**Background**

Contractors who spray crops for farms need a folding four-rotor battery sprayer that carries 30 L. They own the machines, drive them from field to field and pay for their own repairs. Hard landings mostly damage arms and propellers.

**Goals**

- Carry 30 L (30 kg) of liquid.
- Fly a 9-minute sortie, from full tank to empty, and land with at least 20% charge.
- Give total thrust of at least 1.8 times the take-off weight.
- Spray up to 8 L/min, with droplets adjustable from about 100 to 200 µm independently of flow.
- Fold by hand, by one person without tools, into 1.5 × 1.5 m of floor and 1.1 m of height.
- Let a damaged arm be changed at the field edge within an hour, with hand tools.

**Constraints**

- Flying span within 2.8 × 2.8 m, propellers included.
- At most 50 kg with battery and empty tank, for a two-person lift.
- At least 150 mm of free ground under the spray equipment.
- Stay standing on an 8° slope while it is being folded.
- Take the contractors' existing packs: 51.8 V, 29 Ah, 11 kg, body 184 × 124 × 300 mm, with a guide rib on each flank and a plug beside the body.
- Work at 0 to 40 °C in dust, pesticide and liquid fertiliser, and be washed down daily.
- Volume: 500 a year.
- Works cost below €6,000 without battery, for a selling price near €13,000.
- The maker has its own machining, sheet-metal, welding and assembly shops, and regular suppliers of castings, plastics, rubber, composites, extrusions, coatings and electronics.

The designer's answer:

### What has to be lifted

The mass budget is 36.8 kg with battery and empty tank. Metal plates and tubes could take it to 42 kg, so I size for 42 + 30 = 72 kg.

- Hover: 72 / 4 = 18 kg, or 177 N a rotor.
- Peak: 37.8 kg, or 371 N a rotor. 4 × 37.8 / 72 gives 2.1 times the weight.
- At the fold, 588 mm from the rotor: 371 N × 0.588 m = 218 N·m.
- Energy: 7.2 kW average × 0.15 h = 1.08 kWh, 72% of the pack's 1.50 kWh.

### Layout choices

| Question | Chosen | Alternative | Why it loses |
|---|---|---|---|
| Propeller | 1,091 mm, rotors 1,350 mm apart | 900 mm | Hover power goes with 1/diameter: 8.7 kW average uses 87% of the pack |
| | | 1,250 mm, filling the 2.8 m span | Arms grow from 588 to about 729 mm, so the moment at the fold rises 24% |
| Heavy items | tank in the middle, battery 270 mm aft | battery in the middle, tank aft | 30 kg × 270 / 72 shifts the balance 112 mm and then vanishes during the sortie; the battery shifts it 41 mm |
| Fold | leaning pins, front arms down, rear arms up | upright pins | The folds of one side are 594 mm apart and each arm reaches 652 mm with its motor, so the arms collide |
| Fold lock | threaded collar | plain sliding sleeve | It needs clearance to slide, and the clearance stays as play |
| Plates and tubes | aluminium | carbon | Lighter, but dearer, which works against the cost aim, and 50 kg doesn't demand it |

The span is 1,350 + 1,091 = 2,441 mm, and neighbouring discs clear each other by 259 mm.

### A shallow box carries the arms

Two hollow side beams run past the tank. Ahead of the tank and behind it, plates 3.04 mm thick close the box above and below, 70 mm apart. Each arm root sits in a split clamp between them. At peak thrust the root moment is 371 N × 0.669 m = 248 N·m, which becomes 248 / 0.073 = 3.4 kN in each plate.

The arm tube is 50 × 1.5 mm. At its cross-pin holes, 371 N × 0.520 m = 193 N·m on 2,340 mm³ gives 82 MPa, about a third of yield. At the holes' edges it is about three times the plain tube's 72 MPa, so fatigue there has to be worked out.

The skids hold the tube axes 500 mm up. The drain, the lowest part of the spray gear, is then 180 mm above ground. The skids' heels reach well aft, for the moment when only the front arms are folded. Their toes reach as far forward, for the rear arms folded first with the battery out. By estimate the centre of mass then lies 220 mm ahead of the rotors' middle and 520 mm up, so 8° asks for 220 + 520 × tan 8° = 293 mm of footing. Toes at 460 mm, less their bend, give 314 mm; at 315 mm they would give only 215 mm. With toe and heel alike, one bent tube serves either side.

### Folding without play

Fork and knuckle share an 8 mm pin, 17 mm off the tube's axis. The collar screws onto the fork and pulls on a 45° cone of the knuckle. By estimate, 15 N·m by hand presses the stop faces together with 1.6 kN. That removes the play, but it is less than the bending in hover can pull apart, so the collar's thread and cone share the load. Their stress at the peak's 218 N·m is still to be calculated, and wear there needs testing.

The pins lean 22.5° at the front and 19° at the rear, so one folded arm passes below its neighbour. Rubber-padded clips on the side beams hold the folded tubes.

### Rotors and blades

A direct-drive outrunner needs no gearbox. At 92 rpm/V it gives 0.104 N·m/A, so the rated 8 N·m takes 77 A. That is hover at 2,400 rpm. The peak is 18 N·m at 3,500 rpm. Two 6002 bearings carry the shaft, and the lower one takes the thrust.

The blades fold on M8 pivots, 42 mm off the axis. At 3,500 rpm each pulls an estimated 7.3 kN. Across the eye's 285 mm² that is about 26 MPa. At the sleeve's edge it is an estimated 70 MPa, so whether moist nylon bears fatigue and creep at 40 °C must be calculated before release. At 4,000 blades a year moulded nylon beats laid-up carbon on cost. O-rings give the pivots friction.

### Droplets independent of flow

A pressure nozzle ties droplet size to flow. A spinning disc sets it by speed, so a disc hangs under each rear arm. Flinging 0.083 kg/s off a 54 mm radius at 387 rad/s takes 0.094 N·m, within the motor's 0.095. That is 3,700 rpm and, by estimate, 250 µm. At 4 L/min a disc the same torque allows about 4,700 rpm, so the finest droplets need less flow. By the same estimate, still to be tested, 100 µm at 8 L/min takes 9,250 rpm, so the spray motors must be rated for 0.067 × 969 × 0.054² = 0.19 N·m, twice as much, and will weigh more. Each then gives 0.19 × 969 = 184 W, more than its feed of 51.8 V and 3.5 A brings, so the feed must grow too. How large such a motor is, and how its housing sheds the heat, have to be worked out. Two pumps give 5 L/min each.

### Pieces and processes

| Pieces | Material | Process and what it asks |
|---|---|---|
| Frame plates, pump bracket | 6061-T6 | laser; flat, so changes need no tool |
| Side beams, root clamps | 6061-T6 | sawn extrusion; constant section |
| Forks, knuckles, collars, stator hubs, bells | 6061-T6 | turned, then milled or drilled where needed |
| Arm tubes | 6061-T6 | sawn and drilled tube |
| Skids | 6061-T6 | tube bent in T4 and then aged, as the 80 mm bend radius stretches its outer wall 25%, too far for T6; welded plates |
| Propeller hubs | 7075-T6 | milled |
| Pod bodies and trays, nozzle housings | A380 | die cast; draft, with screw holes and the nozzle's seal seat finished afterwards |
| Blades, arm clips | PA6-GF30 | injection moulded; blades in two shots |
| Discs and disc covers | PP-GF30 | injection moulded |
| Canopy, nose tub, rear cover | ASA | injection moulded, 3 mm walls |
| Tank | HDPE | rotomoulded, 3 mm wall; a cheap tool suits 500 a year |

Bought: stators and magnet rings, speed controllers, pumps, bearings, spray motors, battery socket, avionics, seals and fasteners.

### Leads that fold with the arm

Hover draws about 190 A, 45 A of it by each rotor's controller. Two power leads and a signal lead pass a 24 mm way through each hinge. They lie 60 mm longer than the tube, and folding draws 51 mm. Three plugs at each root part the arm's wiring, and openings in the floor give access. The spray hoses run below the rear arms, on stand-off bands.

### Assembly and service

Floors, beams, clamps and forks go together first, then battery socket, rails and upper plates. Skids and clips follow, then electronics, nose tub, tank and pumps, covers, arms with their motors, propellers and battery.

To change an arm, part its plugs, and at the rear its hose, unscrew the collar and drive out the hinge pin. A propeller's two pivot bolts also hold its top plate, so taking them out frees both blades.

### Check against the brief

| Target | Verdict |
|---|---|
| 30 L | to be tested by filling |
| 9 min, 20% charge left | 28% left by estimate; to be tested in flight |
| Thrust 1.8 × weight | 2.1 at 72 kg by estimate; to be tested |
| 8 L/min | 10 L/min from two pumps; to be tested with hoses and valves |
| Droplets 100 to 200 µm at any flow | missed: by estimate the rated torque gives 200 µm at 8 L/min, and 100 µm only up to about 4 L/min |
| Hand folding | no tools needed; effort to be tested |
| Folded 1.5 × 1.5 × 1.1 m | met: about 1.3 × 1.2 × 0.9 m, blades included |
| Arm changed in an hour | to be tested |
| Span 2.8 m | met: 2.44 m |
| 50 kg | 36.8 kg budgeted, 42 kg allowed for; to be weighed |
| 150 mm free ground | met: 180 mm |
| 8° slope | to be tested, front arms folded first, rear arms first with the battery out, and across the slope with one side's arms first; by estimate rear arms first need 293 mm of footing and have 314 mm |
| Existing packs | not shown: the body clears the plates by 1.5 mm and the rails by 0.5 mm a side, but the ribs have only 0.2 mm; the packs' ribs, latch hole and plug must be measured, and their 600 A peak confirmed |
| 0 to 40 °C, chemicals, washing | washing missed until the nose's electronics have a coating or a tight gasket; the rest to be tested |
| 500 a year | not shown: shop hours and suppliers' output for it need working out |
| €6,000 | not costed, so parts and work must still be priced; aluminium structure, moulded blades and rotomoulded tank serve it |

Trade-offs, and what some of them still need:

- The aft battery puts 53% of the weight on the rear rotors. With a full tank their motors run about 6% over rated torque, until some liquid is sprayed. Their heat at 40 °C stays open; if a calculation shows too much, they must be rated for 8.5 N·m.
- Losing one rotor brings the aircraft down, so the arm feeds have no fuses. A short can burn a lead, and protection from that is missed: each arm still needs a fuse that only a short blows. Its rating and place have to be worked out from the arm's peak draw, what the lead bears and what the pack gives in a short. The flight controller keeps to a geofence, its distance from people worked out from speed and height.
- Nothing senses an unlocked collar, and only friction holds the folded blades. If they swing in a road test, they need a strap. A guard against starting unlocked is missed: each collar needs a switch that keeps the rotors from starting until it is screwed home, but can't stop them in flight. Where it sits, out of spray and grit, and how it tells a collar that is nearly home have to be worked out.
- The foam round the front arm roots keeps spray out but is no tight seal. Wash water can reach the electronics in the nose, which still need a coating or a tight gasket.

The model that follows doesn't have the arm fuses, the collar switches, the stronger spray motors with their feed or the coating or tight gasket for the nose's electronics yet. All of them hold up its release: fuses and switches protect people, without the motors you don't get fine droplets at full flow, and the daily wash can wet unprotected electronics.

design.py (build123d, millimetres) builds the pieces and their assembly, and ends with product, the parts list, where each made piece names the folder of its shop programs. Its other words: bodies: what moves as one, the first standing still; joins: how the copies of a body hold; joints: a tree, each at 0 in the pose drawn; stops: copies that meet at the end of a range; cables: drawn only; order: each copy with the way it comes from, and how far; show: about six seconds of the product at work; bends: pressed aside as the other moves; carries: the load of its use; yearly: how many are made in a year; spec: the ratings, loads, sizes and flows of such a product; drives: what moves each axis; tools: tool points with their payload; balances: it walks, flies, swims or balances. Part 1 of 4:

FILE: design.py
"""Folding four-rotor crop sprayer, 30 L. The nose points to -y; the origin is on the floor, midway between the rotors."""
import functools
import math

from build123d import *


# ---------------------------------------------------------------- layout
ROTOR_XY, TUBE_Z, ARM_ANGLE = 675, 500, 40
CORNERS = {"front left": (-1, -1), "front right": (1, -1), "rear left": (-1, 1), "rear right": (1, 1)}
ROTOR_POSE = {"front left": 139, "front right": 37, "rear left": 48, "rear right": 133}
BLADE_POSE = {"front left": (3, -2), "front right": (-2, 2), "rear left": (2, -3), "rear right": (-3, 4)}
CLEAR = {3: 3.4, 4: 4.5, 5: 5.5, 6: 6.6, 8: 8.4}  # clearance holes
PLATE_T = 3.04
CLINCH_HOLE, STANDOFF_HOLE = 5.4, 4.2
PIN_GRIP = 0.02  # holes that grip an m6 dowel are reamed so much under size

# ---------------------------------------------------------------- frame, under the covers
FRAME_H = 70
FLOOR_Z, DECK_Z = TUBE_Z - FRAME_H / 2, TUBE_Z + FRAME_H / 2  # the plates' inner faces
DECK_TOP, FLOOR_UNDER = DECK_Z + PLATE_T, FLOOR_Z - PLATE_T
BEAM_X, BEAM_W, BEAM_L, BEAM_WEB, BEAM_FLANGE = 172.5, 25, 330, 2, 6
BEAM_SCREWS = (112, 133, 154)
HORN = [(0, 174), (112, 174), (159, 126), (159, 102), (185, 102), (185, 186), (173, 210)]  # a plate's edge round the tank
CLAMP_S, CLAMP_L, CLAMP_W, CLAMP_GAP = 669, 50, 68, 0.3  # S: along the arm from the rotor's axis
CLAMP_BOLTS = [(x, y) for x in (-17, 17) for y in (-29, 29)]
CLAMP_TAP, CLOCK_D = (-12, 12), 5  # the tapped holes take the covers' screws
CLAMP_FLUTE = [(16, 24), (24, 15), (24, FRAME_H), (16, FRAME_H)]  # two of these lighten the section
DECK_NOSE = [(154, 300), (153, 414), (61, 549), (0, 549)]
FLOOR_NOSE = [(150, 296), (92, 330), (78, 436), (0, 436)]
REAR_TAIL = [(176, 300), (143, 372), (95, 417), (0, 417)]
NOSE_POSTS = [(x, y) for y in (-312, -420) for x in (-62, 62)]
TAIL_POSTS = [(-95, 392), (95, 392), (-45, 191), (45, 191)]  # the inner two keep the strip ahead of the battery from buckling
HAND_AT, HAND_HOLE = (0, -220), (200, 46)  # a hand reaches the front arms' plugs through the floor
BULKHEAD_Y, BULKHEAD_SIZE = -246, (248, FRAME_H + 3, 10)  # sponge that shuts the nose off from the tank's bay
DECK_SLOTS = [(-82, -284), (82, -284), (-108, -385), (108, -385), (0, -490)]
LEG_S, LEG_D, LEG_WALL, LEG_BEND_R, LEG_PLATE_T = 683, 40, 1.5, 80, 4.76
LEG_STRAIGHT, SKID_X = 90, 194
SKID_REACH = 460  # toe and heel: far enough to stand on an 8 deg slope with only the front arms folded, or only the rear ones and the battery out
LEG_SINK = 2  # the tube's end stands so deep in its plate
LEG_SLEEVE = (36.8, 32, 60)  # inside each leg's root: with it the welded end bears 430 N m, the plain tube beyond 400

# ---------------------------------------------------------------- arms
TUBE_D, TUBE_WALL, TUBE_END_S = 50, 1.5, 45
HINGE_S, HINGE_E, HINGE_PIN_D, HINGE_PIN_L = 588, 17, 8, 40
HINGE_ROLL = {-1: -22.5, 1: 19}  # the front arms swing down, the rear ones up
FOLD = {-1: 127.8, 1: 130.2}
LUG_R, LUG_ROOM, TONGUE, FORK_GAP = 8, 8.5, 20, 22.2
FORK_WEDGE, KNUCKLE_WEDGE = 26, 22
BUSH_D, BUSH_L, BUSH_FLANGE_D, BUSH_FLANGE_T = 10, 9, 15, 1
SHANK_D, BARREL_D, LOCK_D, LOCK_PITCH, LOCK_TRAVEL = 48, 59, 62, 4, 90
SHANK_FROM, SHANK_TO = HINGE_S - CLAMP_S - CLAMP_L / 2, HINGE_S - CLAMP_S + CLAMP_L / 2
KNUCKLE_L, SPIGOT_TO, SPIGOT_D = 36, 92, 46.75
WAY_D, WAY_Y, WAY_CHAMFER, CROSS_PIN_X, CROSS_PIN_D, CROSS_PIN_L = 24, -6, 1.5, 68, 5, 10
# The collar is a union nut: it screws onto the fork and draws the knuckle's cone after it, so that 15 N m press the stop faces together with 1.6 kN.
# Its square thread is greased, and coarse enough for grit.
LOCK_FROM, LOCK_TO, CONE_X = -39, -28, 27
COLLAR_D, COLLAR_LIP_D, COLLAR_FROM, COLLAR_MOUTH_D, COLLAR_BORE, COLLAR_NECK_D = 66, 69, -44, 62.4, 59.8, 51
LOCK_RING, LOCK_GROOVE_D, LOCK_GROOVE_W = (59, 2), 59.2, 3.15  # an O-ring in the thread's relief keeps the collar from shaking loose, and spray out of the hinge
LOCK_RING_X, COLLAR_THREAD, COLLAR_RELIEF = LOCK_FROM - LOCK_GROOVE_W / 2, (LOCK_FROM + 0.5, LOCK_TO + 0.5), LOCK_TO + 6.5
THREAD_GROOVE_W, FORK_ROOT_D, COLLAR_ROOT_D = 2.15, 59.4, 62.3
FORK_GROOVE_X = LOCK_FROM - 2.9  # where each helical groove begins; the flanks that pull lie together
COLLAR_GROOVE_X = FORK_GROOVE_X + THREAD_GROOVE_W - 0.05 - LOCK_PITCH


def on_cone(d):
    return d / 2, CONE_X + (BARREL_D - d) / 2


# turned outlines: (radius, place along the axis)
FORK_OUT = [(SHANK_D / 2 - 1, SHANK_FROM), (SHANK_D / 2, SHANK_FROM + 1), (SHANK_D / 2, SHANK_TO), (28, SHANK_TO), (28, COLLAR_FROM - 0.8), (LOCK_D / 2, COLLAR_FROM - 0.8),
            (LOCK_D / 2, LOCK_TO - 1.5), (BARREL_D / 2, LOCK_TO), (BARREL_D / 2, LUG_R)]
FORK_IN = [(22, SHANK_FROM), (21, SHANK_FROM + 1), (21, -18), (0, -18)]
KNUCKLE_OUT = [(BARREL_D / 2, -LUG_R), on_cone(BARREL_D), on_cone(TUBE_D), (TUBE_D / 2, KNUCKLE_L), (SPIGOT_D / 2, KNUCKLE_L), (SPIGOT_D / 2, SPIGOT_TO - 1), (SPIGOT_D / 2 - 1, SPIGOT_TO)]
KNUCKLE_IN = [(21.5, SPIGOT_TO), (20.5, SPIGOT_TO - 1), (20.5, 14), (0, 14)]
COLLAR_OUT = [(COLLAR_D / 2 - 0.5, COLLAR_FROM), (COLLAR_D / 2, COLLAR_FROM + 0.5), (COLLAR_D / 2, KNUCKLE_L - 7), (COLLAR_LIP_D / 2, KNUCKLE_L - 5.5),
              (COLLAR_LIP_D / 2, KNUCKLE_L - 1.5), (COLLAR_LIP_D / 2 - 1.5, KNUCKLE_L)]
COLLAR_IN = [(COLLAR_MOUTH_D / 2 + 0.5, COLLAR_FROM), (COLLAR_MOUTH_D / 2, COLLAR_FROM + 1), (COLLAR_MOUTH_D / 2, COLLAR_THREAD[0]), (COLLAR_BORE / 2, COLLAR_THREAD[0]),
             on_cone(COLLAR_BORE), on_cone(COLLAR_NECK_D), (COLLAR_NECK_D / 2, KNUCKLE_L)]
TUBE_L = HINGE_S - KNUCKLE_L - TUBE_END_S
CLIP_Y = {-1: 52, 1: -43}  # where the front and the rear arm lie in their clips
CLIP_W, CLIP_WALL, CLIP_RIB, CLIP_PRONG, CLIP_FLARE, CLIP_FOOT, CLIP_SCREWS = 22, 4.5, 2.8, 24, 14, (4, 36, 50), (-17, 17)
CLIP_PLAY, RIVET_NUT_D, BAND_S = 0.1, 7, 272
PAD_X, PAD_Z, PAD_SIZE = 8.8, 27.6, (10, 20, 5)  # the pads stand past the tube's centre, a lip of 2.4 on each side

# ---------------------------------------------------------------- pods; x runs outward from the rotor's axis, z from the tube's
POD_FROM, POD_TO, POD_WALL, POD_TOP, POD_SPLIT = -112, 50, 2.5, 36, 0.25
POD_ROWS = [(POD_SPLIT, 0, 0, 42), (6, 0.2, 0.2, 41.7), (8, 0.3, 0.3, 39.5), (20, 0.8, 1.5, 38), (POD_TOP, 1.5, 6, 28)]  # z, drawn in at each end, half width
POD_ROOM = [(-1, 2.5, 2.5, 37.6), (19, 3.2, 4, 35.6), (POD_TOP - 3, 4, 7.8, 26.8)]
TRAY_FLANGE, TRAY_DEPTH, TRAY_HALF, FIN_H = 5, 31, 29, 7
POD_SCREWS = [(x, y) for x in (-105.5, -52, 32) for y in (-33.5, 33.5)]
POD_LANDS, POD_LAND_R, POD_LAND_H = POD_SCREWS[-2:], 4, 0.3  # four screws clamp the tube; once they are tight, the coated tray meets a land at each of the outer two
SADDLES, CLOCK_X, POD_VENT_X, POD_VENT_Z = (-79, -52), -79, 14, 19
POD_RIB_X, POD_RIB_Y, POD_RIB_TOP = (-109, -62), 33.5, 32
MOTOR_SCREW_R, PHASE_AT, PHASE_D, PHASE_LEAD_D, PHASE_LEAD_R = 27, (-30, 0), 11, 4, 2.7  # the phase leads are 10 AWG
TRAY_HOLES = [((-39, 0), 6), ((-41, 16), 4)]  # for the nozzle's lead, and a drain
LEAD_AT, LEAD_HOLE = TRAY_HOLES[0]
LAMP_Z, LAMP_SIZE, LAMP_SCREWS = -18, (13, 70, 36), (-19, 19)
BEARING = (15, 32, 9)  # 6002
BEARING_Z, PRELOAD_WASHER = (33, 67), (31.4, 26.5, 1.5)  # the lower bearing takes the thrust; the upper one floats on a wave washer
STATOR_Z, STATOR_H, STATOR_D, STATOR_BORE, SLOTS, POLES = 58, 18, 111, 42, 36, 42
RING_D, RING_BORE, RING_Z, BELL_Z, BELL_TOP, BELL_D = 124, 118, 56, 83, 90, 128
HUB_OUT = [(20.4, 32), (20.9, 32.5), (20.9, POD_TOP), (36.5, POD_TOP), (36.5, 38), (38, 38), (38, 44), (24, 44), (24, STATOR_Z), (STATOR_BORE / 2 - 0.02, STATOR_Z),
           (STATOR_BORE / 2 - 0.02, 75.5), (STATOR_BORE / 2 - 0.52, 76)]
SEAT_R, FLOAT_R, FLOAT_Z = BEARING[1] / 2 - 0.01, BEARING[1] / 2 + 0.01, BEARING_Z[1] - PRELOAD_WASHER[2]  # N7 below, H7 above
HUB_IN = [(16.5, 32), (SEAT_R, 32.5), (SEAT_R, BEARING_Z[0] + BEARING[2]), (14, BEARING_Z[0] + BEARING[2]), (14, FLOAT_Z), (FLOAT_R, FLOAT_Z), (FLOAT_R, 75.5), (16.5, 76)]
BELL_OUT = [(10, 76), (10, 80), (RING_BORE / 2 - 0.53, 80), (RING_BORE / 2 - 0.03, 80.5), (RING_BORE / 2 - 0.03, BELL_Z), (BELL_D / 2, BELL_Z),
            (BELL_D / 2, BELL_TOP - 2), (BELL_D / 2 - 2, BELL_TOP)]
BELL_BORE, FAN_WAYS, FAN_W, FAN_FROM, FAN_TOP = 15.1, 12, 14, 38, 87
BELL_SLOT, BELL_SLOT_R = (13, 3.175), 50
SHAFT_OUT = [(7, 33.8), (7.5, 34.3), (7.5, 76), (BELL_BORE / 2 + 0.02, 76.5), (BELL_BORE / 2 + 0.02, BELL_TOP), (9.98, BELL_TOP), (9.98, 92.5), (9.48, 93)]
SHAFT_TAP, SPACER_D, SPACER_BORE, END_WASHER_T, PROP_SEAT = 18, 19, 15.2, 3, (20, 3.5)
DISH_OUT = [(36.6, POD_TOP), (41, POD_TOP), (60.8, 49), (61, 55), (58.8, 55), (58.6, 50), (40.4, 37.8), (36.6, 37.8)]
DISH_WINDOWS, DISH_WINDOW = 12, (39.5, 55, 13)  # the cooling air comes in here and water runs out
PIVOT_X, PROP_HUB_T, BLADE_ROOM, PROP_PLATE_T, EYE_R, PIVOT_D, EYE_SLEEVE_D, PROP_CORE_D = 42, 10, 15, 6.35, 19, 12, 16, 18
PROP_SCREWS = [(x, y) for x in (-9, 9) for y in (-19.5, 19.5)]
POST_SIZE, BLADE_ROOT_T, BLADE_WASHER_T, BLADE_WASHER_D = (44, 30), 13.8, 0.5, 34
FRICTION_RING, FRICTION_RING_Z, BOLT_HEAD_D = (26, 2), 6.2, 17.92  # an O-ring in each groove of the eye presses on its washer
BLADE_Z = BELL_TOP + PROP_HUB_T + BLADE_ROOM / 2
# from the pivot, leading edge, trailing edge, height, pitch angle, thickness, land at the edges
BLADE_ROWS = [(9, 13, -13, 0, 0, 13, 9), (26, 15, -16, 0, 1, 13, 8), (45, 17, -22, 0.5, 8, 12.5, 5), (70, 23, -38, 2, 16, 11.5, 2.2), (100, 29, -52, 2.5, 19, 10.5, 1.1),
              (135, 33, -56, 1.5, 18, 9.6, 0.9), (200, 32, -50, -2, 14, 8, 0.8), (300, 27, -41, -7, 10, 5.8, 0.8), (400, 21, -31, -12, 8, 4, 0.8), (460, 18, -25, -15, 7, 3, 0.8),
              (490, 16, -21, -17, 6, 2.6, 0.8), (506, 15, -19, -18, 6, 2.4, 0.8)]  # solid, and so stiff in twist that in moist nylon it is free of flutter to 4200 rpm
BLADE_L, BLADE_TIP_R, EYE_GROOVE = 503.5, 13, [(12.4, 7), (12.6, 5.4), (15.4, 5.4), (15.6, 7)]
AEROFOIL = [(0, 0), (0.045, 0.62), (0.15, 0.94), (0.3, 1), (0.56, 0.72), (0.8, 0.33), (1, 0)]  # share of the chord, share of the thickness
CHORD_STEPS = [0, 0.07, 0.17, 0.31, 0.56, 0.8, 1]
# Where the blade is thick, its middle third is moulded first and the skins over it, so that no layer sinks or leaves voids
CORE_SHARE, CORE_EYE_R, CORE_FLAT, GATE_STUB = 1 / 3, 15.5, 15.2, 0.1
CORE_PLAN = [(10, 9.8, -9.8), (26, 11.5, -12.5), (45, 13.5, -18.5), (70, 20, -31), (100, 26, -36), (135, 30, -36), (200, 29, -27), (300, 23, -13), (375, 15, -3)]  # from the pivot, front edge, rear edge

# ---------------------------------------------------------------- nozzles; z runs along the stem
NOZZLE_S, NOZZLE_LEAN, SADDLE_L, SADDLE_PAD, SADDLE_EAR, SADDLE_SCREW_Y = 125, 8, 22, 33, 7, 35
STEM_L, STEM_ROOF, STEM_FLANGE, NOZZLE_EAR_Y = 124, 6, 5, 31
LIMITER_D, LIMITER_L, LIMITER_FLANGE = 7.6, 5.5, (16, 1)  # the stem's screw clamps through this steel sleeve
HOUSING_L, HOUSING_R, HOUSING_WALL, CHANNEL_X, NOZZLE_MOTOR_SCREW = 72, 25, 2, -32, 12.5
LUG_H = 12
SEAL_D, SEAL_H, SEAL_LEAD_IN = 12, 4, 0.4  # the seat of the 6 x 12 x 4 lip seal is reamed H8, and also centres the motor by its pilot
DISC_R, DISC_RIBS, DISC_Z, DISC_HUB_D, DISC_HUB_TOP = 54, 12, -97.5, 9, -88
DISC_COVER = [(36, -74), (38.2, -74), (38.6, -81), (48, -91), (DISC_R - 1.5, -93), (DISC_R - 1.4, -95), (46.6, -95), (46.4, -92.4), (36.4, -82)]

# ---------------------------------------------------------------- covers
SHELL = 3
RIM_Z, GASKET_T, GASKET_SQUEEZE, TUB_Z, NOSE_BACK, NOTCH_S = 546.5, 4, 1.3, 452, -210, 634
CANOPY_Z = RIM_Z + GASKET_T - GASKET_SQUEEZE
FLOOR_SEAL_H = 10
SILL = (350, 12, 16)  # sponge under the canopy's back wall, against what is spilt in filling
NOSE_TIP, NOSE_SIDE = (66, -559), (160, -421)
TUB_LEAN = (24, 27, 2.5, 2.5, 2.5, 0)  # how far each wall draws in at the floor, from the nose back
# y, the crown's height, then (x, z) of the V crease, the crest, the flank's foot and the wing's foot, and the hollow between crease and crest
CANOPY_ROWS = [(-200, 624, (3, 623.6), (88, 622), (124, 591), (184, 556), 5), (-275, 612, (4, 611.6), (93, 606), (134, 570), (184, 555.6), 5),
               (-340, 599, (10, 598.4), (99, 590), (136, 560), (184, 555.4), 4), (-415, 584, (40, 581.5), (108, 571), (138, 557), (184, 555.2), 2),
               (-490, 570, (62, 566), (112, 558), (140, 555.6), (184, 555.1), 0.8), (-570, 557, (70, 556), (114, 555.5), (142, 555.2), (184, 555), 0.2)]
WING_Z, SCOOP = 554.8, (40, 64, 555.2)
FLUTE_AT, FLUTE_WAY, FLUTE_R, FLUTE_DEPTH, FLUTE_L, FLANK_SLOPE = (115, -305, 581), (0.07, -1, -0.22), 32, 4, 170, 40  # the hollow along each flank
CANOPY_SCREWS = [(s * x, y) for x, y in ((144, -396), (68, -520)) for s in (-1, 1)]
ANTENNA_AT, ANTENNA_SWEEP, CAMERA_Z, CAMERA_SCREWS = (-374, 466), (6, 16), 473, (-26, 26)
# a facet is a point and the bearing and rise of its normal; each is mirrored to the left
COVER_Z, COVER_FRONT, COVER_R, WELL = 456, 182, 8, (106, 364, 541)
COVER_FACETS = [((213, 200, COVER_Z), 0, 1.5), ((215, 243, COVER_Z), 23, 1.5), ((156, 392, COVER_Z), 47, 3), ((0, 438, COVER_Z), 90, 3), ((0, COVER_FRONT, COVER_Z), -90, 1.5),
                ((0, 0, 580), 0, 90), ((128, 300, 580), 0, 73), ((0, 0, 420), 0, -90)]
COVER_SCREWS = [(-124, 354), (124, 354)]
BUTTON_AT, BUTTON_D = (146, 312, 571), 22
COVER_PANEL, COVER_PANEL_Z = (-84, 84, 380, 412), 579.2

# ---------------------------------------------------------------- tank
TANK_WALL, TANK_R, SHOULDER_Z, TANK_BOTTOM = 3, 20, 542, 290
TANK_TOP = [((0, 0, SHOULDER_Z), 0, -90), ((0, 140, 654), -90, 86), ((0, -112, 638), -90, 68), ((0, -205, 562), -90, 4), ((0, 179, 562), 90, 4), ((203, -140, 562), 2.5, 12),
            ((203, -140, 562), -13, 12), ((196, 50, 562), 8, 12), ((180, 152, 562), 42, 12), ((166, 0, 618), 0, 56), ((140, -150, 612), -42, 52)]
TANK_BELLY = [((0, 0, 590), 0, 90), ((155, 0, SHOULDER_Z), 0, -2), ((0, -169, SHOULDER_Z), -90, -2), ((0, 169, SHOULDER_Z), 90, -2), ((155, -122, SHOULDER_Z), -45, -2),
              ((155, 122, SHOULDER_Z), 45, -2), ((0, 0, TANK_BOTTOM), 0, -90), ((58, 0, TANK_BOTTOM), 0, -68), ((0, -112, TANK_BOTTOM), -90, -60), ((0, 112, TANK_BOTTOM), 90, -60)]
NECK_AT, NECK_TILT, BOSS_R = (-91, 30, 664), (10, -14), 66
NECK_D, NECK_H, NECK_PITCH, THREAD_FROM, FILL_D, CAP_D, CAP_H = 120, 30, 3, 15, 106, 129, 36
VENT_AT, VENT_D, CAP_NOTCH, CAP_NOTCH_ANGLE = (43, -5), 8, (30, 6), 268
INSERT_D, INSERT_L, INSERT_FLANGE = 9, 13, SHOULDER_Z - DECK_Z  # blind, and set hot in moulded bosses, so that no screw hole passes the wall
TANK_SCREWS = [(s * BEAM_X, y) for s in (-1, 1) for y in (-93, 25)]
TANK_PAD, TANK_PADS = (24, 64), [(s * BEAM_X, y) for s in (-1, 1) for y in (-52, 67)]  # the shoulders rest on these
# what hangs under the tank
BRACKET_T = 4.76
BRACKET_Z = TANK_BOTTOM - INSERT_FLANGE - BRACKET_T
BRACKET_SCREWS = [(s * x, y) for s in (-1, 1) for x, y in ((16, -92), (30, 44))]  # a key reaches them past the pumps
OUTLET_AT, LEVEL_AT = (0, 70), (0, 12)
PORT_HOLE, PORT_L, PORT_D, PORT_PITCH, PORT_SEAL_T, PORT_SEAL_GAP = 26, 14, 20.96, 1.814, 2, 1.6  # G1/2
PUMP_AT, PUMP_SCREWS = [(-60, -45), (60, -45)], [(x, y) for x in (-40, 40) for y in (-26, 26)]
METER_AT, METER_SCREWS = [(-60, 88), (60, 88)], [(-18, 0), (18, 0)]
RADAR_AT, RADAR_SCREWS, SPRAY_HUB_AT = (0, -205), [(x, y) for x in (-38, 38) for y in (-20, 20)], (0, -145)

# ---------------------------------------------------------------- electrics
BATTERY_Y, BATTERY_SIZE, BATTERY_HEAD, BATTERY_TOP, BAY_PLAY = 270, (184, 124, 300), 140, 550, 1.5  # its head rests on the rear deck
PLUG_HALF, PLUG_BLADE, PLUG_PLAY = (42, 12), (32, 5), 0.8
RIB_W, RIB_H, RAIL_PLAY = 16, 5, 0.2  # a rib on each flank of the pack runs in a rail
RAIL_X, RAIL_Y, RAIL_T, RAIL_W, RAIL_TONGUE, RAIL_FUNNEL = BATTERY_SIZE[0] / 2 + 0.5, 292, 16, 58, (24, 65), (2.5, 12)
RAIL_FLOOR = RAIL_T - (RIB_H - 0.5 + RAIL_PLAY)  # the groove's floor, from the rail's back
RAIL_SCREW_Y, RAIL_SCREW_Z, LATCH_DROP, LATCH_D, LATCH_PITCH, LATCH_PIN_D, LATCH_STROKE = 23, 7, 42, 12, 1.5, 6, 6
SOCKET_Y, SOCKET_SCREWS, SHELF_Z = 347, [(x, y) for x in (-74, 74) for y in (0, 46)], FLOOR_Z + 12
BUS_Y, BUS_SIZE, BUS_SCREWS, BUS_HOLES = (372, 392), (124, 15, 3.04), (-16, 16), (-56, -46, 36, 46, 56)
BUS_TOP, BUS_HOLE_D, POTTING_TOP = SHELF_Z + BUS_SIZE[2], 3.5, SHELF_Z + 10
TROUGH = (-64, 64, 363, 401)  # round the bus plates
ARM_PLUG, SIGNAL_PLUG, PHASE_PLUG, PAYLOAD_PLUG, FUSE = (13, 58), (8, 24), (7, 24), (16, 48), (10, 30)
POWER_D, SIGNAL_D, SUPPLY_D, PAYLOAD_D = 5.5, 3.2, 3, 6
LANES = {"plus": 6, "minus": 0, "signal": -7.5}  # side by side through hinge and tube
SIGNAL_PLUG_X, PHASE_PLUG_AT = SHANK_FROM - 30, [(-5, y, 20) for y in (0, 9, -9)]
PAYLOAD_X, PAYLOAD_Z, PAYLOAD_PLUG_AT = -72, FLOOR_Z + 8, (-72, -226, 440)
BOARD_AT, BOARD_SIZE, BOARD_Z = (0, -286), (116, 76, 1.6), DECK_Z + 8
BOARD_SCREWS = [(x, y) for x in (-53, 53) for y in (-33, 33)]
# sockets on the hub board
SOCKETS = {"front left": (-49, 19), "rear left": (-49, 7), "battery": (-49, -5), "camera": (-49, -17), "front right": (49, 19), "rear right": (49, 7), "stop": (49, -5),
           "supply": (49, -17), "payload": (-34, 10), "controller": (0, -30), "module": (-28, -28), "radio": (26, -30)}
CONTROLLER_AT, MODULE_AT, RADIO_AT, GNSS_AT = (0, -360), (-66, -352), (0, -438), (68, -358)


# ================================================================ helpers
def sin(degrees):
    return math.sin(math.radians(degrees))


def cos(degrees):
    return math.cos(math.radians(degrees))


def tan(degrees):
    return math.tan(math.radians(degrees))


UP, DOWN = (Align.CENTER, Align.CENTER, Align.MIN), (Align.CENTER, Align.CENTER, Align.MAX)


def level(z):
    return Plane.XY.offset(z)


def face(points, z=0, r=0):
    """A polygon at height z, with rounded corners."""
    flat = Face(Wire.make_polygon([(x, y, z) for x, y in points]))
    return flat.fillet_2d(r, flat.vertices()) if r else flat


def oblong(x0, x1, y0, y1, z, r=0):
    return face([(x0, y0), (x1, y0), (x1, y1), (x0, y1)], z, r)


def both_sides(half):
    """The right half of an outline, and its mirror image."""
    return [p for p in half if p[0]] + [(-x, y) for x, y in reversed(half) if x]


def drawn_in(points, by):
    """An anticlockwise polygon with each edge moved inward by its own amount."""
    lines = []
    for (a, b), d in zip(zip(points, points[1:] + points[:1]), by):
        n = Vector(a[1] - b[1], b[0] - a[0]).normalized()
        lines.append((n.X, n.Y, n.X * a[0] + n.Y * a[1] + d))
    return [((c * e - b * f) / (a * e - b * d), (a * f - c * d) / (a * e - b * d)) for (a, b, c), (d, e, f) in zip(lines[-1:] + lines, lines)]


def spun(outline, axis=Axis.Z):
    """The half section of a round piece, ready to revolve about Z or X."""
    return Face(Wire.make_polygon([(r, 0, h) if axis == Axis.Z else (h, r, 0) for r, h in outline]))


def peg(at, r0, r1, z0, z1):
    """A drafted boss or hole: radius r0 at z0, r1 at z1."""
    return Solid.make_cone(r0, r1, z1 - z0, Plane((at[0], at[1], z0))) if r0 != r1 else Solid.make_cylinder(r0, z1 - z0, Plane((at[0], at[1], z0)))


def bore(at, along, d, depth):
    return Solid.make_cylinder(d / 2, depth, Plane(at, z_dir=along))


def faceted(facets, r, wall=0):
    """A convex body bounded by facets, all its edges rounded to r; with wall, the room inside it."""
    with BuildPart() as heart:
        with Locations((0, 0, TUBE_Z)):
            Box(1400, 1400, 1400)
        for (x, y, z), bearing, rise in facets:
            for side in (1, -1) if x else (1,):
                normal = Vector(side * cos(bearing) * cos(rise), sin(bearing) * cos(rise), sin(rise))
                split(bisect_by=Plane(Vector(side * x, y, z) - normal * r, z_dir=normal), keep=Keep.BOTTOM)
        offset(amount=r - wall, kind=Kind.ARC)
    return heart.part


# ================================================================ where things stand
def arm_place(corner):
    """On the rotor's axis at the tube's height, x outward along the arm."""
    sx, sy = CORNERS[corner]
    return Location((sx * ROTOR_XY, sy * ROTOR_XY, TUBE_Z), (0, 0, math.degrees(math.atan2(sy * sin(ARM_ANGLE), sx * cos(ARM_ANGLE)))))


def roll(corner):
    sx, sy = CORNERS[corner]
    return HINGE_ROLL[sy] if sx * sy < 0 else 180 - HINGE_ROLL[sy]


def hinge_place(corner):
    """On the tube's axis beside the pin, y toward the side to which the arm folds."""
    return arm_place(corner) * Pos(-HINGE_S, 0, 0) * Rot(roll(corner), 0, 0)


def point(place, x=0, y=0, z=0):
    return (place * Pos(x, y, z)).position


def way(place, x=0, y=0, z=1):
    return point(place, x, y, z) - place.position


def on_arm(corner, s, across=0):
    """In plan, the point s inboard of the rotor and across toward the flank."""
    sx, sy = CORNERS[corner]
    return tuple(point(arm_place(corner), -s, -sx * sy * across))[:2]


def clamp_bolts(*corners):
    return [on_arm(c, CLAMP_S + x, y) for c in corners for x, y in CLAMP_BOLTS]


def wing_screws(end):
    return [on_arm(c, CLAMP_S - CLAMP_TAP[0], CLAMP_TAP[1]) for c in CORNERS if CORNERS[c][1] == end]


def beam_screws(end):
    return [(s * BEAM_X, end * y) for s in (-1, 1) for y in BEAM_SCREWS]


UPRIGHTS = [(0, sin(roll(c)), cos(roll(c))) for c in CORNERS]  # straight up, as each of the four hinges sees it


def clip_place(corner):
    """On the folded tube's axis, x outward, y along the tube, z toward the side beam."""
    sx, sy = CORNERS[corner]
    folded = hinge_place(corner) * Pos(0, HINGE_E, 0) * Rot(0, 0, FOLD[sy]) * Pos(0, -HINGE_E, 0)
    along = way(folded, 1, 0, 0)
    centre = folded.position + along * ((CLIP_Y[sy] - folded.position.Y) / along.Y)
    return Plane(centre, x_dir=(sx, 0, 0), z_dir=(Vector(0, along.Z, -along.Y) * -1).normalized()).location


def clip_foot(end):
    """How far the clip reaches out from the beam, and how far its foot lies above or below the tube."""
    place = clip_place("front right" if end < 0 else "rear right")
    return round(place.position.X - BEAM_X - BEAM_W / 2, 2), round((TUBE_Z + 8 * end - place.position.Z) / way(place).Z)


def clip_lean(end):
    """The angle at which the swinging tube comes into its clip."""
    corner = "front right" if end < 0 else "rear right"
    place = clip_place(corner)
    swing = way(hinge_place(corner)).cross(place.position - point(hinge_place(corner), 0, HINGE_E, 0))
    return math.degrees(math.atan(swing.dot(way(place)) / swing.X))


def clip_screw_places(corner):
    reach, drop = clip_foot(CORNERS[corner][1])
    return [clip_place(corner) * Pos(-reach, y, drop) * Rot(0, 90, 0) for y in CLIP_SCREWS]


NECK = Location(NECK_AT, (*NECK_TILT, 0))


# ================================================================ frame
def plate_outline(end, rest):
    """A frame plate: the horns over the side beams, the seats of two root clamps, then the nose or the tail."""
    seats = [on_arm("rear right", CLAMP_S - CLAMP_L / 2, side * CLAMP_W / 2) for side in (1, -1)]
    seats = seats if end < 0 else seats[:1]
    return [(x, end * y) for x, y in both_sides(HORN + seats + rest)][::end]


def plate_holes(end):
    corners = [c for c in CORNERS if CORNERS[c][1] == end]
    return clamp_bolts(*corners) + beam_screws(end)


def make_deck():
    with BuildPart() as deck:
        with BuildSketch():
            add(face(plate_outline(-1, DECK_NOSE), r=4))
            with Locations(*plate_holes(-1)):
                Circle(CLEAR[5] / 2, mode=Mode.SUBTRACT)
            with Locations(*NOSE_POSTS, *wing_screws(-1)):
                Circle(CLEAR[4] / 2, mode=Mode.SUBTRACT)
            with Locations(*CANOPY_SCREWS):
                Circle(CLINCH_HOLE / 2, mode=Mode.SUBTRACT)
            with Locations(BOARD_AT), Locations(*BOARD_SCREWS):
                Circle(STANDOFF_HOLE / 2, mode=Mode.SUBTRACT)
            with Locations(*DECK_SLOTS[:2]):  # the harness comes up here
                RectangleRounded(28, 52, 8, mode=Mode.SUBTRACT)
            with Locations(*DECK_SLOTS[2:4]):
                RectangleRounded(26, 90, 10, mode=Mode.SUBTRACT)
            with Locations(DECK_SLOTS[4]):
                RectangleRounded(96, 44, 12, mode=Mode.SUBTRACT)
        extrude(amount=PLATE_T)
    return deck.part


def make_front_floor():
    with BuildPart() as floor:
        with BuildSketch():
            add(face(plate_outline(-1, FLOOR_NOSE), r=4))
            with Locations(*plate_holes(-1)):
                Circle(CLEAR[5] / 2, mode=Mode.SUBTRACT)
            with Locations(*NOSE_POSTS):
                Circle(CLEAR[4] / 2, mode=Mode.SUBTRACT)
            with Locations((0, -362)):
                RectangleRounded(96, 110, 15, mode=Mode.SUBTRACT)
            with Locations(HAND_AT):
                RectangleRounded(*HAND_HOLE, 12, mode=Mode.SUBTRACT)
        extrude(amount=PLATE_T)
    return floor.part


def rail_screws():
    return [(side * (RAIL_X + RAIL_T - RAIL_SCREW_Z), RAIL_Y + end * RAIL_SCREW_Y) for side in (-1, 1) for end in (-1, 1)]


def bay(notch_x, notch_w):
    """The battery's window, with a notch on each side."""
    with BuildSketch() as window:
        with Locations((0, BATTERY_Y)):
            RectangleRounded(BATTERY_SIZE[0] + 2 * BAY_PLAY, BATTERY_SIZE[1] + 2 * BAY_PLAY, 8)
        with Locations((0, RAIL_Y)):
            RectangleRounded(2 * notch_x, notch_w, 2)
    return window.sketch


def make_rear_deck():
    with BuildPart() as deck:
        with BuildSketch():
            add(face(plate_outline(1, REAR_TAIL), r=4))
            add(bay(RAIL_X + RIB_H + 1, RIB_W + 6), mode=Mode.SUBTRACT)
            with Locations((0, SOCKET_Y - 10)):  # the pack's plug passes here
                RectangleRounded(2 * (PLUG_HALF[0] + BAY_PLAY), 2 * (PLUG_HALF[1] + BAY_PLAY + 10), 4, mode=Mode.SUBTRACT)
            with Locations(*plate_holes(1)):
                Circle(CLEAR[5] / 2, mode=Mode.SUBTRACT)
            with Locations(*TAIL_POSTS, *wing_screws(1), *rail_screws()):
                Circle(CLEAR[4] / 2, mode=Mode.SUBTRACT)
            with Locations(*COVER_SCREWS):
                Circle(CLINCH_HOLE / 2, mode=Mode.SUBTRACT)
            with Locations(BUTTON_AT[:2]):
                Circle(12, mode=Mode.SUBTRACT)
        extrude(amount=PLATE_T)
    return deck.part


def make_rear_floor():
    with BuildPart() as floor:
        with BuildSketch():
            add(face(plate_outline(1, REAR_TAIL), r=4))
            add(bay(RAIL_X + RAIL_T + 1, RAIL_TONGUE[0] + 8), mode=Mode.SUBTRACT)
            with Locations(*plate_holes(1)):
                Circle(CLEAR[5] / 2, mode=Mode.SUBTRACT)
            with Locations(*TAIL_POSTS, *rail_screws(), *[(x, SOCKET_Y + y) for x, y in SOCKET_SCREWS]):
                Circle(CLEAR[4] / 2, mode=Mode.SUBTRACT)
            with Locations((0, SOCKET_Y)):  # under the socket's drain
                Circle(4, mode=Mode.SUBTRACT)
            with Locations((-136, 325), (136, 325)):  # under the rear arms' plugs
                RectangleRounded(32, 56, 12, mode=Mode.SUBTRACT)
        extrude(amount=PLATE_T)
    return floor.part


def rail_outline():
    """The part between the plates, and the tongue that reaches down through the floor; x runs up from the floor."""
    width, length = RAIL_TONGUE
    with BuildSketch() as outline:
        add([oblong(0, FRAME_H, -RAIL_W / 2, RAIL_W / 2, 0), oblong(-length, 0, -width / 2, width / 2, 0)])
        fillet([v for v in outline.vertices() if abs(v.Y) < width], 3.5)
    return outline.sketch


def rail_groove():
    """One side of the groove, which opens to a funnel at the top."""
    half, (wider, length) = RIB_W / 2 + RAIL_PLAY, RAIL_FUNNEL
    return [(-RAIL_TONGUE[1] - length, half), (FRAME_H - length, half), (FRAME_H + length, half + 2 * wider)]


def make_battery_rail():
    with BuildPart() as rail:
        extrude(rail_outline(), amount=RAIL_T)
        extrude(face([(x, -y) for x, y in rail_groove()] + rail_groove()[::-1], RAIL_FLOOR), amount=RAIL_T, mode=Mode.SUBTRACT)
        with Locations((-LATCH_DROP, 0, RAIL_FLOOR)):
            Hole(LATCH_D / 2)
        for y in (-RAIL_SCREW_Y, RAIL_SCREW_Y):
            add([bore((x, y, RAIL_SCREW_Z), (along, 0, 0), 4, 17) for x, along in ((0, 1), (FRAME_H, -1))], mode=Mode.SUBTRACT)
    return rail.part


def make_bulkhead():
    """The leads are pushed into their openings through a slit from the lower edge."""
    openings = [(x, FLOOR_Z + 16 - TUBE_Z) for x, _ in DECK_SLOTS[:2]] + [(PAYLOAD_X, PAYLOAD_Z - TUBE_Z)]
    with BuildPart() as bulkhead:
        with BuildSketch():
            Rectangle(*BULKHEAD_SIZE[:2])
            with Locations(*openings[:2]):
                SlotOverall(20, 4, rotation=90, mode=Mode.SUBTRACT)
            with Locations(openings[2]):
                Circle(PAYLOAD_D / 2, mode=Mode.SUBTRACT)
            with Locations(*openings):
                Rectangle(0.6, FRAME_H, align=(Align.CENTER, Align.MAX), mode=Mode.SUBTRACT)
        extrude(amount=BULKHEAD_SIZE[2])
    return bulkhead.part


def beam_section():
    with BuildSketch() as section:
        RectangleRounded(BEAM_W, FRAME_H, 1.5)
        RectangleRounded(BEAM_W - 2 * BEAM_WEB, FRAME_H - 2 * BEAM_FLANGE, 2, mode=Mode.SUBTRACT)
    return section.sketch


def beam_clip_holes():
    return [(0, p.position.Y, p.position.Z - TUBE_Z) for c in ("front right", "rear right") for p in clip_screw_places(c)]


def make_side_beam():
    """A hollow extrusion, which is the harness's duct too. Drilled through, it serves either side."""
    with BuildPart() as beam:
        extrude(Plane.XZ * beam_section(), amount=BEAM_L / 2, both=True)
        for y in (end * y for end in (-1, 1) for y in BEAM_SCREWS):
            add(bore((0, y, -FRAME_H / 2), (0, 0, 1), 5, FRAME_H), mode=Mode.SUBTRACT)
        for x, y in TANK_SCREWS[:2]:  # the screw's head passes the lower flange
            add(bore((0, y, 0), (0, 0, 1), CLEAR[5], FRAME_H), mode=Mode.SUBTRACT)
            add(bore((0, y, 0), (0, 0, -1), 10, FRAME_H), mode=Mode.SUBTRACT)
        for x, y, z in beam_clip_holes():
            add(bore((-BEAM_W, y, z), (1, 0, 0), RIVET_NUT_D, 2 * BEAM_W), mode=Mode.SUBTRACT)
    return beam.part


def clamp_section():
    with BuildSketch() as section:
        add(oblong(-CLAMP_W / 2, CLAMP_W / 2, CLAMP_GAP, FRAME_H / 2, 0, 1))
        Circle(SHANK_D / 2, mode=Mode.SUBTRACT)
        add([face([(side * y, z) for y, z in CLAMP_FLUTE][::side], 0, 1.5) for side in (-1, 1)], mode=Mode.SUBTRACT)
    return section.sketch


def make_root_clamp():
    """Half of the clamp that holds a hinge fork between the plates."""
    with BuildPart() as clamp:
        extrude(Plane.YZ * clamp_section(), amount=CLAMP_L / 2, both=True)
        with Locations(*CLAMP_BOLTS):
            Cylinder(CLEAR[5] / 2, FRAME_H, mode=Mode.SUBTRACT)
        Cylinder((CLOCK_D - PIN_GRIP) / 2, FRAME_H, mode=Mode.SUBTRACT)
        with Locations(CLAMP_TAP, (CLAMP_TAP[0], -CLAMP_TAP[1])):
            Cylinder(2, FRAME_H, mode=Mode.SUBTRACT)
    return clamp.part


def skid_corners():
    """The corners of the right landing tube's centre line."""
    x, y = on_arm("rear right", LEG_S)
    top = FLOOR_UNDER - LEG_PLATE_T + LEG_SINK
    corners = [(x, -y, top), (x, -y, top - LEG_STRAIGHT), (SKID_X, -SKID_REACH, LEG_D / 2), (SKID_X, SKID_REACH, LEG_D / 2), (x, y, top - LEG_STRAIGHT), (x, y, top)]
    return [Vector(x, y, z) for x, y, z in corners]


def make_skid():
    """Both legs and the runner of one side, bent from one tube. Turned round, it serves the other side."""
    with BuildPart() as skid:
        with BuildLine() as line:
            FilletPolyline(*skid_corners(), radius=LEG_BEND_R)
        with BuildSketch(Plane(skid_corners()[0])):
            Circle(LEG_D / 2)
            Circle(LEG_D / 2 - LEG_WALL, mode=Mode.SUBTRACT)
        sweep(path=line.wire())
    return skid.part


def make_leg_sleeve():
    return sleeve(*LEG_SLEEVE)


def make_leg_plate():
    with BuildPart() as plate:
        with BuildSketch():
            add(oblong(CLAMP_S - LEG_S - LEG_D / 2 - 6, CLAMP_L / 2, -CLAMP_W / 2, CLAMP_W / 2, 0, 5))
            with Locations((CLAMP_S - LEG_S, 0)):
                Circle(LEG_D / 2 + 0.2, mode=Mode.SUBTRACT)
            with Locations(*CLAMP_BOLTS):
                Circle(CLEAR[5] / 2, mode=Mode.SUBTRACT)
        extrude(amount=-LEG_PLATE_T)
    return plate.part


def clip_bracket(end):
    """From the fork to the foot, anticlockwise in x and z."""
    reach, drop = clip_foot(end)
    r = TUBE_D / 2 - 3
    return [(-reach + 14, drop + 15), (-reach + 1.5, drop + 15), (-reach + 1.5, drop - 14), (r * cos(165), r * sin(165)), (r * cos(95), r * sin(95))]


def clip_seat(end, grow, mouth=30):
    """The tube's seat, with a flat in each prong for a rubber pad, and a flared mouth; grown by a wall, the fork's outside."""
    r, step, flare = TUBE_D / 2 + CLIP_PLAY + grow, PAD_Z + grow, PAD_X + PAD_SIZE[0] + 0.5
    lips = [(0, r), (PAD_X, step), (flare, step), (mouth, step + (mouth - flare) * tan(CLIP_FLARE))]
    rim = Wire.make_polygon([(x, -z) for x, z in lips] + lips[::-1], close=False)
    return Rot(0, 0, clip_lean(end)) * Face(Wire([Edge.make_three_point_arc((0, r), (-r, 0), (0, -r)), *rim.edges()]))


def clip(end):
    reach, drop = clip_foot(end)
    half, lean, (t, h, w) = CLIP_W / 2, 0.15, CLIP_FOOT
    edge = lambda y, by, r: Plane.XZ.offset(y) * face(drawn_in(clip_bracket(end), [by, by * 0.85, by, -by, by]), 0, r)
    seat = lambda y, *sizes: Plane.XZ.offset(y) * clip_seat(end, *sizes)
    with BuildPart() as part:
        loft([edge(-half + 1, lean, 3), edge(0, 0, 3), edge(half - 1, lean, 3)], ruled=True)
        for side in (-1, 1):  # cored from both sides down to a web
            loft([edge(side * 1.4, CLIP_RIB + lean, 1), edge(side * half, CLIP_RIB, 1)], ruled=True, mode=Mode.SUBTRACT)
        loft([seat(y, CLIP_WALL - by, CLIP_PRONG - by) for y, by in ((-half, lean), (0, 0), (half, lean))], ruled=True)
        loft([seat(-half, lean), seat(0, 0), seat(half, lean)], ruled=True, mode=Mode.SUBTRACT)
        loft([Plane.XZ.offset(y) * oblong(-reach, -reach + t - by, drop - h / 2 + by, drop + h / 2 - by, 0) for y, by in ((-w / 2, 0.5), (0, 0), (w / 2, 0.5))], ruled=True)
        for y in CLIP_SCREWS:
            add(bore((-reach - 1, y, drop), (1, 0, 0), CLEAR[5], t + 2), mode=Mode.SUBTRACT)
    return part.part


def make_clip_pad():
    with BuildPart() as pad:
        Box(*PAD_SIZE, align=UP)
    return pad.part


def make_lower_clip():
    return clip(-1)


def make_upper_clip():
    return clip(1)


# ================================================================ folding joint and arm
def hinge_cut(side, wedge, lug):
    """In plan, what is milled off a hinge half (side -1 the fork, 1 the knuckle), in a layer with or without its lug."""
    far = 40
    with BuildSketch() as cut:
        Polygon((0, -far), (0, HINGE_E), (side * far, HINGE_E + far * tan(wedge)), (side * far, 60), (-side * far, 60), (-side * far, -far), align=None)
        with Locations((0, HINGE_E)):
            Circle(LUG_R if lug else LUG_ROOM, mode=Mode.SUBTRACT if lug else Mode.ADD)
        corners = [v for v in cut.vertices() if math.hypot(v.X, v.Y - HINGE_E) < LUG_ROOM + 0.5]
        fillet(corners, 5 if lug else 5.5)
    return cut.sketch


FORK_SLOT = (-LUG_ROOM - 2, HINGE_E - 16)  # its floor and its closed end


def fork_slot():
    return oblong(FORK_SLOT[1], LOCK_D, -FORK_GAP / 2, FORK_GAP / 2, 0, 5)


def way_mouth(side):
    """The countersink of the cables' way in a stop face (side -1 the fork's, 1 the knuckle's)."""
    return Solid.make_cone(WAY_D / 2 + 2 * WAY_CHAMFER, WAY_D / 2, 2 * WAY_CHAMFER, Plane((-side * WAY_CHAMFER, WAY_Y, 0), z_dir=(side, 0, 0)))


def thread_groove(inner, outer, start, turns):
    """The turns of a right-handed square groove about x, between two radii."""
    section = spun([(inner, start), (outer, start), (outer, start + THREAD_GROOVE_W), (inner, start + THREAD_GROOVE_W)])
    turn = Solid.sweep(section, Wire([Edge.make_helix(LOCK_PITCH, LOCK_PITCH, inner, (0, 0, start))]), is_frenet=True)
    return [Pos(k * LOCK_PITCH, 0, 0) * Rot(0, 90, 0) * turn for k in range(turns)]


def make_hinge_fork():
    with BuildPart() as fork:
        revolve(spun(FORK_OUT + [(0, LUG_R)] + FORK_IN[::-1], Axis.X), Axis.X)
        revolve(oblong(LOCK_FROM - LOCK_GROOVE_W, LOCK_FROM, LOCK_GROOVE_D / 2, LOCK_D, 0), Axis.X, mode=Mode.SUBTRACT)
        for turn in thread_groove(FORK_ROOT_D / 2, LOCK_D / 2 + 1, FORK_GROOVE_X, 4):
            add(turn, mode=Mode.SUBTRACT)
        extrude(hinge_cut(-1, FORK_WEDGE, True), amount=LOCK_D, both=True, mode=Mode.SUBTRACT)
        extrude(Plane.YZ.offset(FORK_SLOT[0]) * fork_slot(), amount=20, mode=Mode.SUBTRACT)
        add([bore((LUG_R, WAY_Y, 0), (-1, 0, 0), WAY_D, 50), way_mouth(-1)], mode=Mode.SUBTRACT)
        add(bore((0, HINGE_E, -LOCK_D / 2), (0, 0, 1), HINGE_PIN_D - PIN_GRIP, LOCK_D), mode=Mode.SUBTRACT)
        for up in UPRIGHTS:  # one clocking hole for each corner of the frame
            add(bore((HINGE_S - CLAMP_S, 0, 0), up, CLOCK_D + 0.1, SHANK_D), mode=Mode.SUBTRACT)
    return fork.part


def make_hinge_knuckle():
    with BuildPart() as knuckle:
        revolve(spun([(0, -LUG_R)] + KNUCKLE_OUT + KNUCKLE_IN, Axis.X), Axis.X)
        extrude(hinge_cut(1, KNUCKLE_WEDGE, True), amount=LOCK_D, both=True, mode=Mode.SUBTRACT)
        for side in (-1, 1):
            extrude(Pos(0, 0, side * TONGUE / 2) * hinge_cut(1, KNUCKLE_WEDGE, False), amount=LOCK_D, dir=(0, 0, side), mode=Mode.SUBTRACT)
        add([bore((-LUG_R, WAY_Y, 0), (1, 0, 0), WAY_D, 50), way_mouth(1)], mode=Mode.SUBTRACT)
        add(bore((0, HINGE_E, -LOCK_D / 2), (0, 0, 1), BUSH_D, LOCK_D), mode=Mode.SUBTRACT)
        add(bore((CROSS_PIN_X, 0, -TUBE_D / 2), (0, 0, 1), CROSS_PIN_D - PIN_GRIP, TUBE_D), mode=Mode.SUBTRACT)
    return knuckle.part

def make_lock_collar():
    with BuildPart() as collar:
        revolve(spun(COLLAR_OUT + COLLAR_IN[::-1], Axis.X), Axis.X)
        revolve(oblong(COLLAR_THREAD[1], COLLAR_RELIEF, 0, COLLAR_MOUTH_D / 2, 0), Axis.X, mode=Mode.SUBTRACT)
        for turn in thread_groove(COLLAR_BORE / 2 - 1, COLLAR_ROOT_D / 2, COLLAR_GROOVE_X, 5):
            add(turn, mode=Mode.SUBTRACT)
    return collar.part


def tube_holes(end):
    """Place along the tube, direction and size of each hole in one wall. There is a set for the left arm and one for the right; pod and saddle cover them."""
    ups = [Vector(up) for up, (_, sy) in zip(UPRIGHTS, CORNERS.values()) if sy == end]
    holes = [(HINGE_S + CLOCK_X, up, 4.2) for up in ups]  # the pod's clocking screw
    if end > 0:  # the tip of the stem's screw keeps the nozzle upright
        holes += [(HINGE_S - NOZZLE_S, -up, CLEAR[5]) for up in ups]
    return holes


def arm_tube(end):
    with BuildPart() as tube:
        with BuildSketch(Plane.YZ.offset(KNUCKLE_L)):
            Circle(TUBE_D / 2)
            Circle(TUBE_D / 2 - TUBE_WALL, mode=Mode.SUBTRACT)
        extrude(amount=TUBE_L)
        add(bore((CROSS_PIN_X, 0, -TUBE_D / 2), (0, 0, 1), CROSS_PIN_D, TUBE_D), mode=Mode.SUBTRACT)
        for x, toward, d in tube_holes(end):
            add(bore((x, 0, 0), toward, d, TUBE_D), mode=Mode.SUBTRACT)
    return tube.part


def make_front_arm_tube():
    return arm_tube(-1)


def make_rear_arm_tube():
    return arm_tube(1)


# ================================================================ pod and motor
def pod_sections(rows, r):
    return [oblong(POD_FROM + inner, POD_TO - outer, -half, half, z, r) for z, inner, outer, half in rows]


def rib(x, half, z0, z1, t0, t1):
    """A drafted rib across the pod."""
    return Solid.make_loft([oblong(x - t / 2, x + t / 2, -h, h, z).outer_wire() for z, t, h in ((z0, t0, half[0]), (z1, t1, half[1]))], ruled=True)


MOTOR_SCREWS = [(MOTOR_SCREW_R * cos(a), MOTOR_SCREW_R * sin(a)) for a in (45, 135, 225, 315)]


def pod_vents():
    """A slot in each side lets air past the speed controller."""
    with BuildSketch(Plane.XZ) as slot:
        with Locations((POD_VENT_X, POD_VENT_Z)):
            Circle(4.5)
        Polygon((POD_VENT_X - 5, -1), (POD_VENT_X + 5, -1), (POD_VENT_X + 4.5, POD_VENT_Z), (POD_VENT_X - 4.5, POD_VENT_Z), align=None)
    return [Solid.extrude(Pos(0, side * 30, 0) * slot.sketch.face(), (0, side * 15, 0)) for side in (-1, 1)]


def pod_casting():
    with BuildPart() as room:
        loft(pod_sections(POD_ROOM, 4), ruled=True)
        for x in SADDLES:
            add(rib(x, (40, 40), POD_SPLIT, POD_TOP, 3, 4.6), mode=Mode.SUBTRACT)
        for x, y in POD_SCREWS:  # bosses that grow out of the walls
            back, side = 8 * (x < SADDLES[0]), math.copysign(1, y)
            loft([oblong(x - r - back, x + r, *sorted((y - side * r, y + side * 14)), z, r - 0.6) for z, r in ((-1, 4), (POD_TOP, 5.2))], ruled=True, mode=Mode.SUBTRACT)
        add(peg((CLOCK_X, 0), 4, 4.6, 20, POD_TOP), mode=Mode.SUBTRACT)
    with BuildPart() as body:
        loft(pod_sections(POD_ROWS, 6), ruled=True)
        for y in (-POD_RIB_Y, POD_RIB_Y):  # a rib along each shoulder of the clamp
            loft([oblong(POD_RIB_X[0] + 2 - t, POD_RIB_X[1] - 2 + t, y - t, y + t, z, t - 0.3) for z, t in ((POD_ROWS[3][0], 1.7), (POD_RIB_TOP, 1.2))], ruled=True)
        add(room.part, mode=Mode.SUBTRACT)
        add(bore((POD_FROM - 1, 0, 0), (1, 0, 0), TUBE_D, -POD_FROM - TUBE_END_S), mode=Mode.SUBTRACT)
        add(peg((0, 0), 21, 21.1, POD_TOP - 4, POD_TOP + 1), mode=Mode.SUBTRACT)
        add(pod_vents(), mode=Mode.SUBTRACT)
        add([peg(at, POD_LAND_R - 0.1, POD_LAND_R, POD_SPLIT - POD_LAND_H, POD_SPLIT) for at in POD_LANDS])
        add([peg(at, 1.6, 1.3, -POD_SPLIT, 8) for at in POD_SCREWS], mode=Mode.SUBTRACT)  # cored leads for the tap drills
    return body.part


def make_pod_body():
    with BuildPart() as body:
        add(pod_casting())
        for x, y in POD_SCREWS:
            add(bore((x, y, -POD_SPLIT), (0, 0, 1), 4, 14 + POD_SPLIT), mode=Mode.SUBTRACT)
        for x, y in MOTOR_SCREWS:
            add(bore((x, y, POD_TOP), (0, 0, -1), CLEAR[4], 5), mode=Mode.SUBTRACT)
        add(bore((*PHASE_AT, POD_TOP), (0, 0, -1), PHASE_D, 5), mode=Mode.SUBTRACT)
        add(bore((CLOCK_X, 0, POD_TOP), (0, 0, -1), 4, 14), mode=Mode.SUBTRACT)
    return body.part


def tray_room(wall=POD_WALL):
    return Solid.make_loft([s.outer_wire() for s in pod_sections([(-TRAY_DEPTH + wall, wall + 1.2, wall + 4.4, TRAY_HALF - wall - 0.6), (1, wall, wall + 3.4, TRAY_HALF - wall + 0.6)], 3)], ruled=True)


def tray_body():
    with BuildPart() as tray:
        loft(pod_sections([(-POD_SPLIT - TRAY_FLANGE, 0.2, 0.8, 41.7), (-POD_SPLIT, 0, 0.6, 42)], 6), ruled=True)
        loft(pod_sections([(-TRAY_DEPTH, 1.4, 3, TRAY_HALF - 0.6), (-POD_SPLIT - 1, 0.4, 2, TRAY_HALF + 0.4)], 3), ruled=True)
        low = -TRAY_DEPTH - 13  # the end wall reaches out behind the lamp
        loft([oblong(POD_TO - 1.2 - (-POD_SPLIT - 1 - z) * tan(TRAY_END_LEAN) - t, POD_TO - 1.2 - (-POD_SPLIT - 1 - z) * tan(TRAY_END_LEAN), -half, half, z)
              for z, t, half in ((low, 2.2, 35.2), (-POD_SPLIT - 1, 4.6, 36))], ruled=True)
        for y in range(-20, 21, 8):  # the controller's cooling fins
            loft([oblong(-30 + lean, 40 - lean, y - t / 2, y + t / 2, z) for z, t, lean in ((-TRAY_DEPTH - FIN_H, 1.8, 4), (-TRAY_DEPTH + 0.5, 2.6, 0))], ruled=True)
    return tray.part


def tray_casting():
    with BuildPart() as room:
        add(tray_room())
        for x in SADDLES:
            add(rib(x, (40, 40), -TRAY_DEPTH, -POD_SPLIT, 4.4, 3), mode=Mode.SUBTRACT)
    with BuildPart() as tray:
        add(tray_body())
        add(room.part, mode=Mode.SUBTRACT)
        add(bore((POD_FROM - 1, 0, 0), (1, 0, 0), TUBE_D, -POD_FROM - TUBE_END_S), mode=Mode.SUBTRACT)
    return tray.part


TRAY_END_LEAN = math.degrees(math.atan2(1.2, TRAY_DEPTH - POD_SPLIT - 1))
LAMP = Pos(POD_TO - 1.2, 0, -POD_SPLIT - 1) * Rot(0, 90 + TRAY_END_LEAN, 0) * Pos(-LAMP_Z, 0, 0)  # on the tray's end wall, z outward


def make_pod_tray():
    with BuildPart() as tray:
        add(tray_casting())
        for x, y in POD_SCREWS:
            add(bore((x, y, 0), (0, 0, -1), CLEAR[4], 7), mode=Mode.SUBTRACT)
        for at, d in TRAY_HOLES:
            add(bore((*at, -TRAY_DEPTH - 1), (0, 0, 1), d, 5), mode=Mode.SUBTRACT)
        for y in LAMP_SCREWS:
            add(bore(point(LAMP, 0, y, 1), way(LAMP, z=-1), 3, 6), mode=Mode.SUBTRACT)
        add(bore(point(LAMP, -7, 0, 1), way(LAMP, z=-1), 4, 6), mode=Mode.SUBTRACT)
    return tray.part


def lamp_body(wall=0, below=0):
    depth, width, height = LAMP_SIZE
    rows = ((-below, 0, 0), (depth - wall, 3, 6))
    return Solid.make_loft([oblong(-12 + wall + dx, height - 12 - wall - dx, -width / 2 + wall + dy, width / 2 - wall - dy, z, 5 - wall).outer_wire() for z, dx, dy in rows], ruled=True)


def make_lamp_cover():
    with BuildPart() as room:
        add(lamp_body(2, 0.5))
        for y in LAMP_SCREWS:
            add(peg((0, y), 4.8, 5.3, 0, LAMP_SIZE[0]), mode=Mode.SUBTRACT)
    with BuildPart() as cover:
        add(lamp_body())
        add(room.part, mode=Mode.SUBTRACT)
        for y in LAMP_SCREWS:
            add([peg((0, y), 3.1, 3.4, 2.5, LAMP_SIZE[0] + 1), peg((0, y), 1.7, 1.7, -1, 3)], mode=Mode.SUBTRACT)
    return cover.part


def make_motor_dish():
    """Guards the windings and the phase leads from below."""
    with BuildPart() as dish:
        revolve(spun(DISH_OUT), Axis.Z)
        inner, outer, width = DISH_WINDOW
        with PolarLocations(0, DISH_WINDOWS, 180 / DISH_WINDOWS):
            add(Solid.make_loft([oblong(inner - t, outer + t, -width / 2 - t, width / 2 + t, z, 2).outer_wire() for z, t in ((POD_TOP - 1, 0), (RING_Z, 0.6))], ruled=True), mode=Mode.SUBTRACT)
    return dish.part


def make_stator_hub():
    with BuildPart() as hub:
        revolve(spun(HUB_OUT + HUB_IN[::-1]), Axis.Z)
        for x, y in MOTOR_SCREWS:
            add(bore((x, y, POD_TOP), (0, 0, 1), 4, 8), mode=Mode.SUBTRACT)
        add(bore((*PHASE_AT, POD_TOP), (0, 0, 1), PHASE_D, 8), mode=Mode.SUBTRACT)
    return hub.part
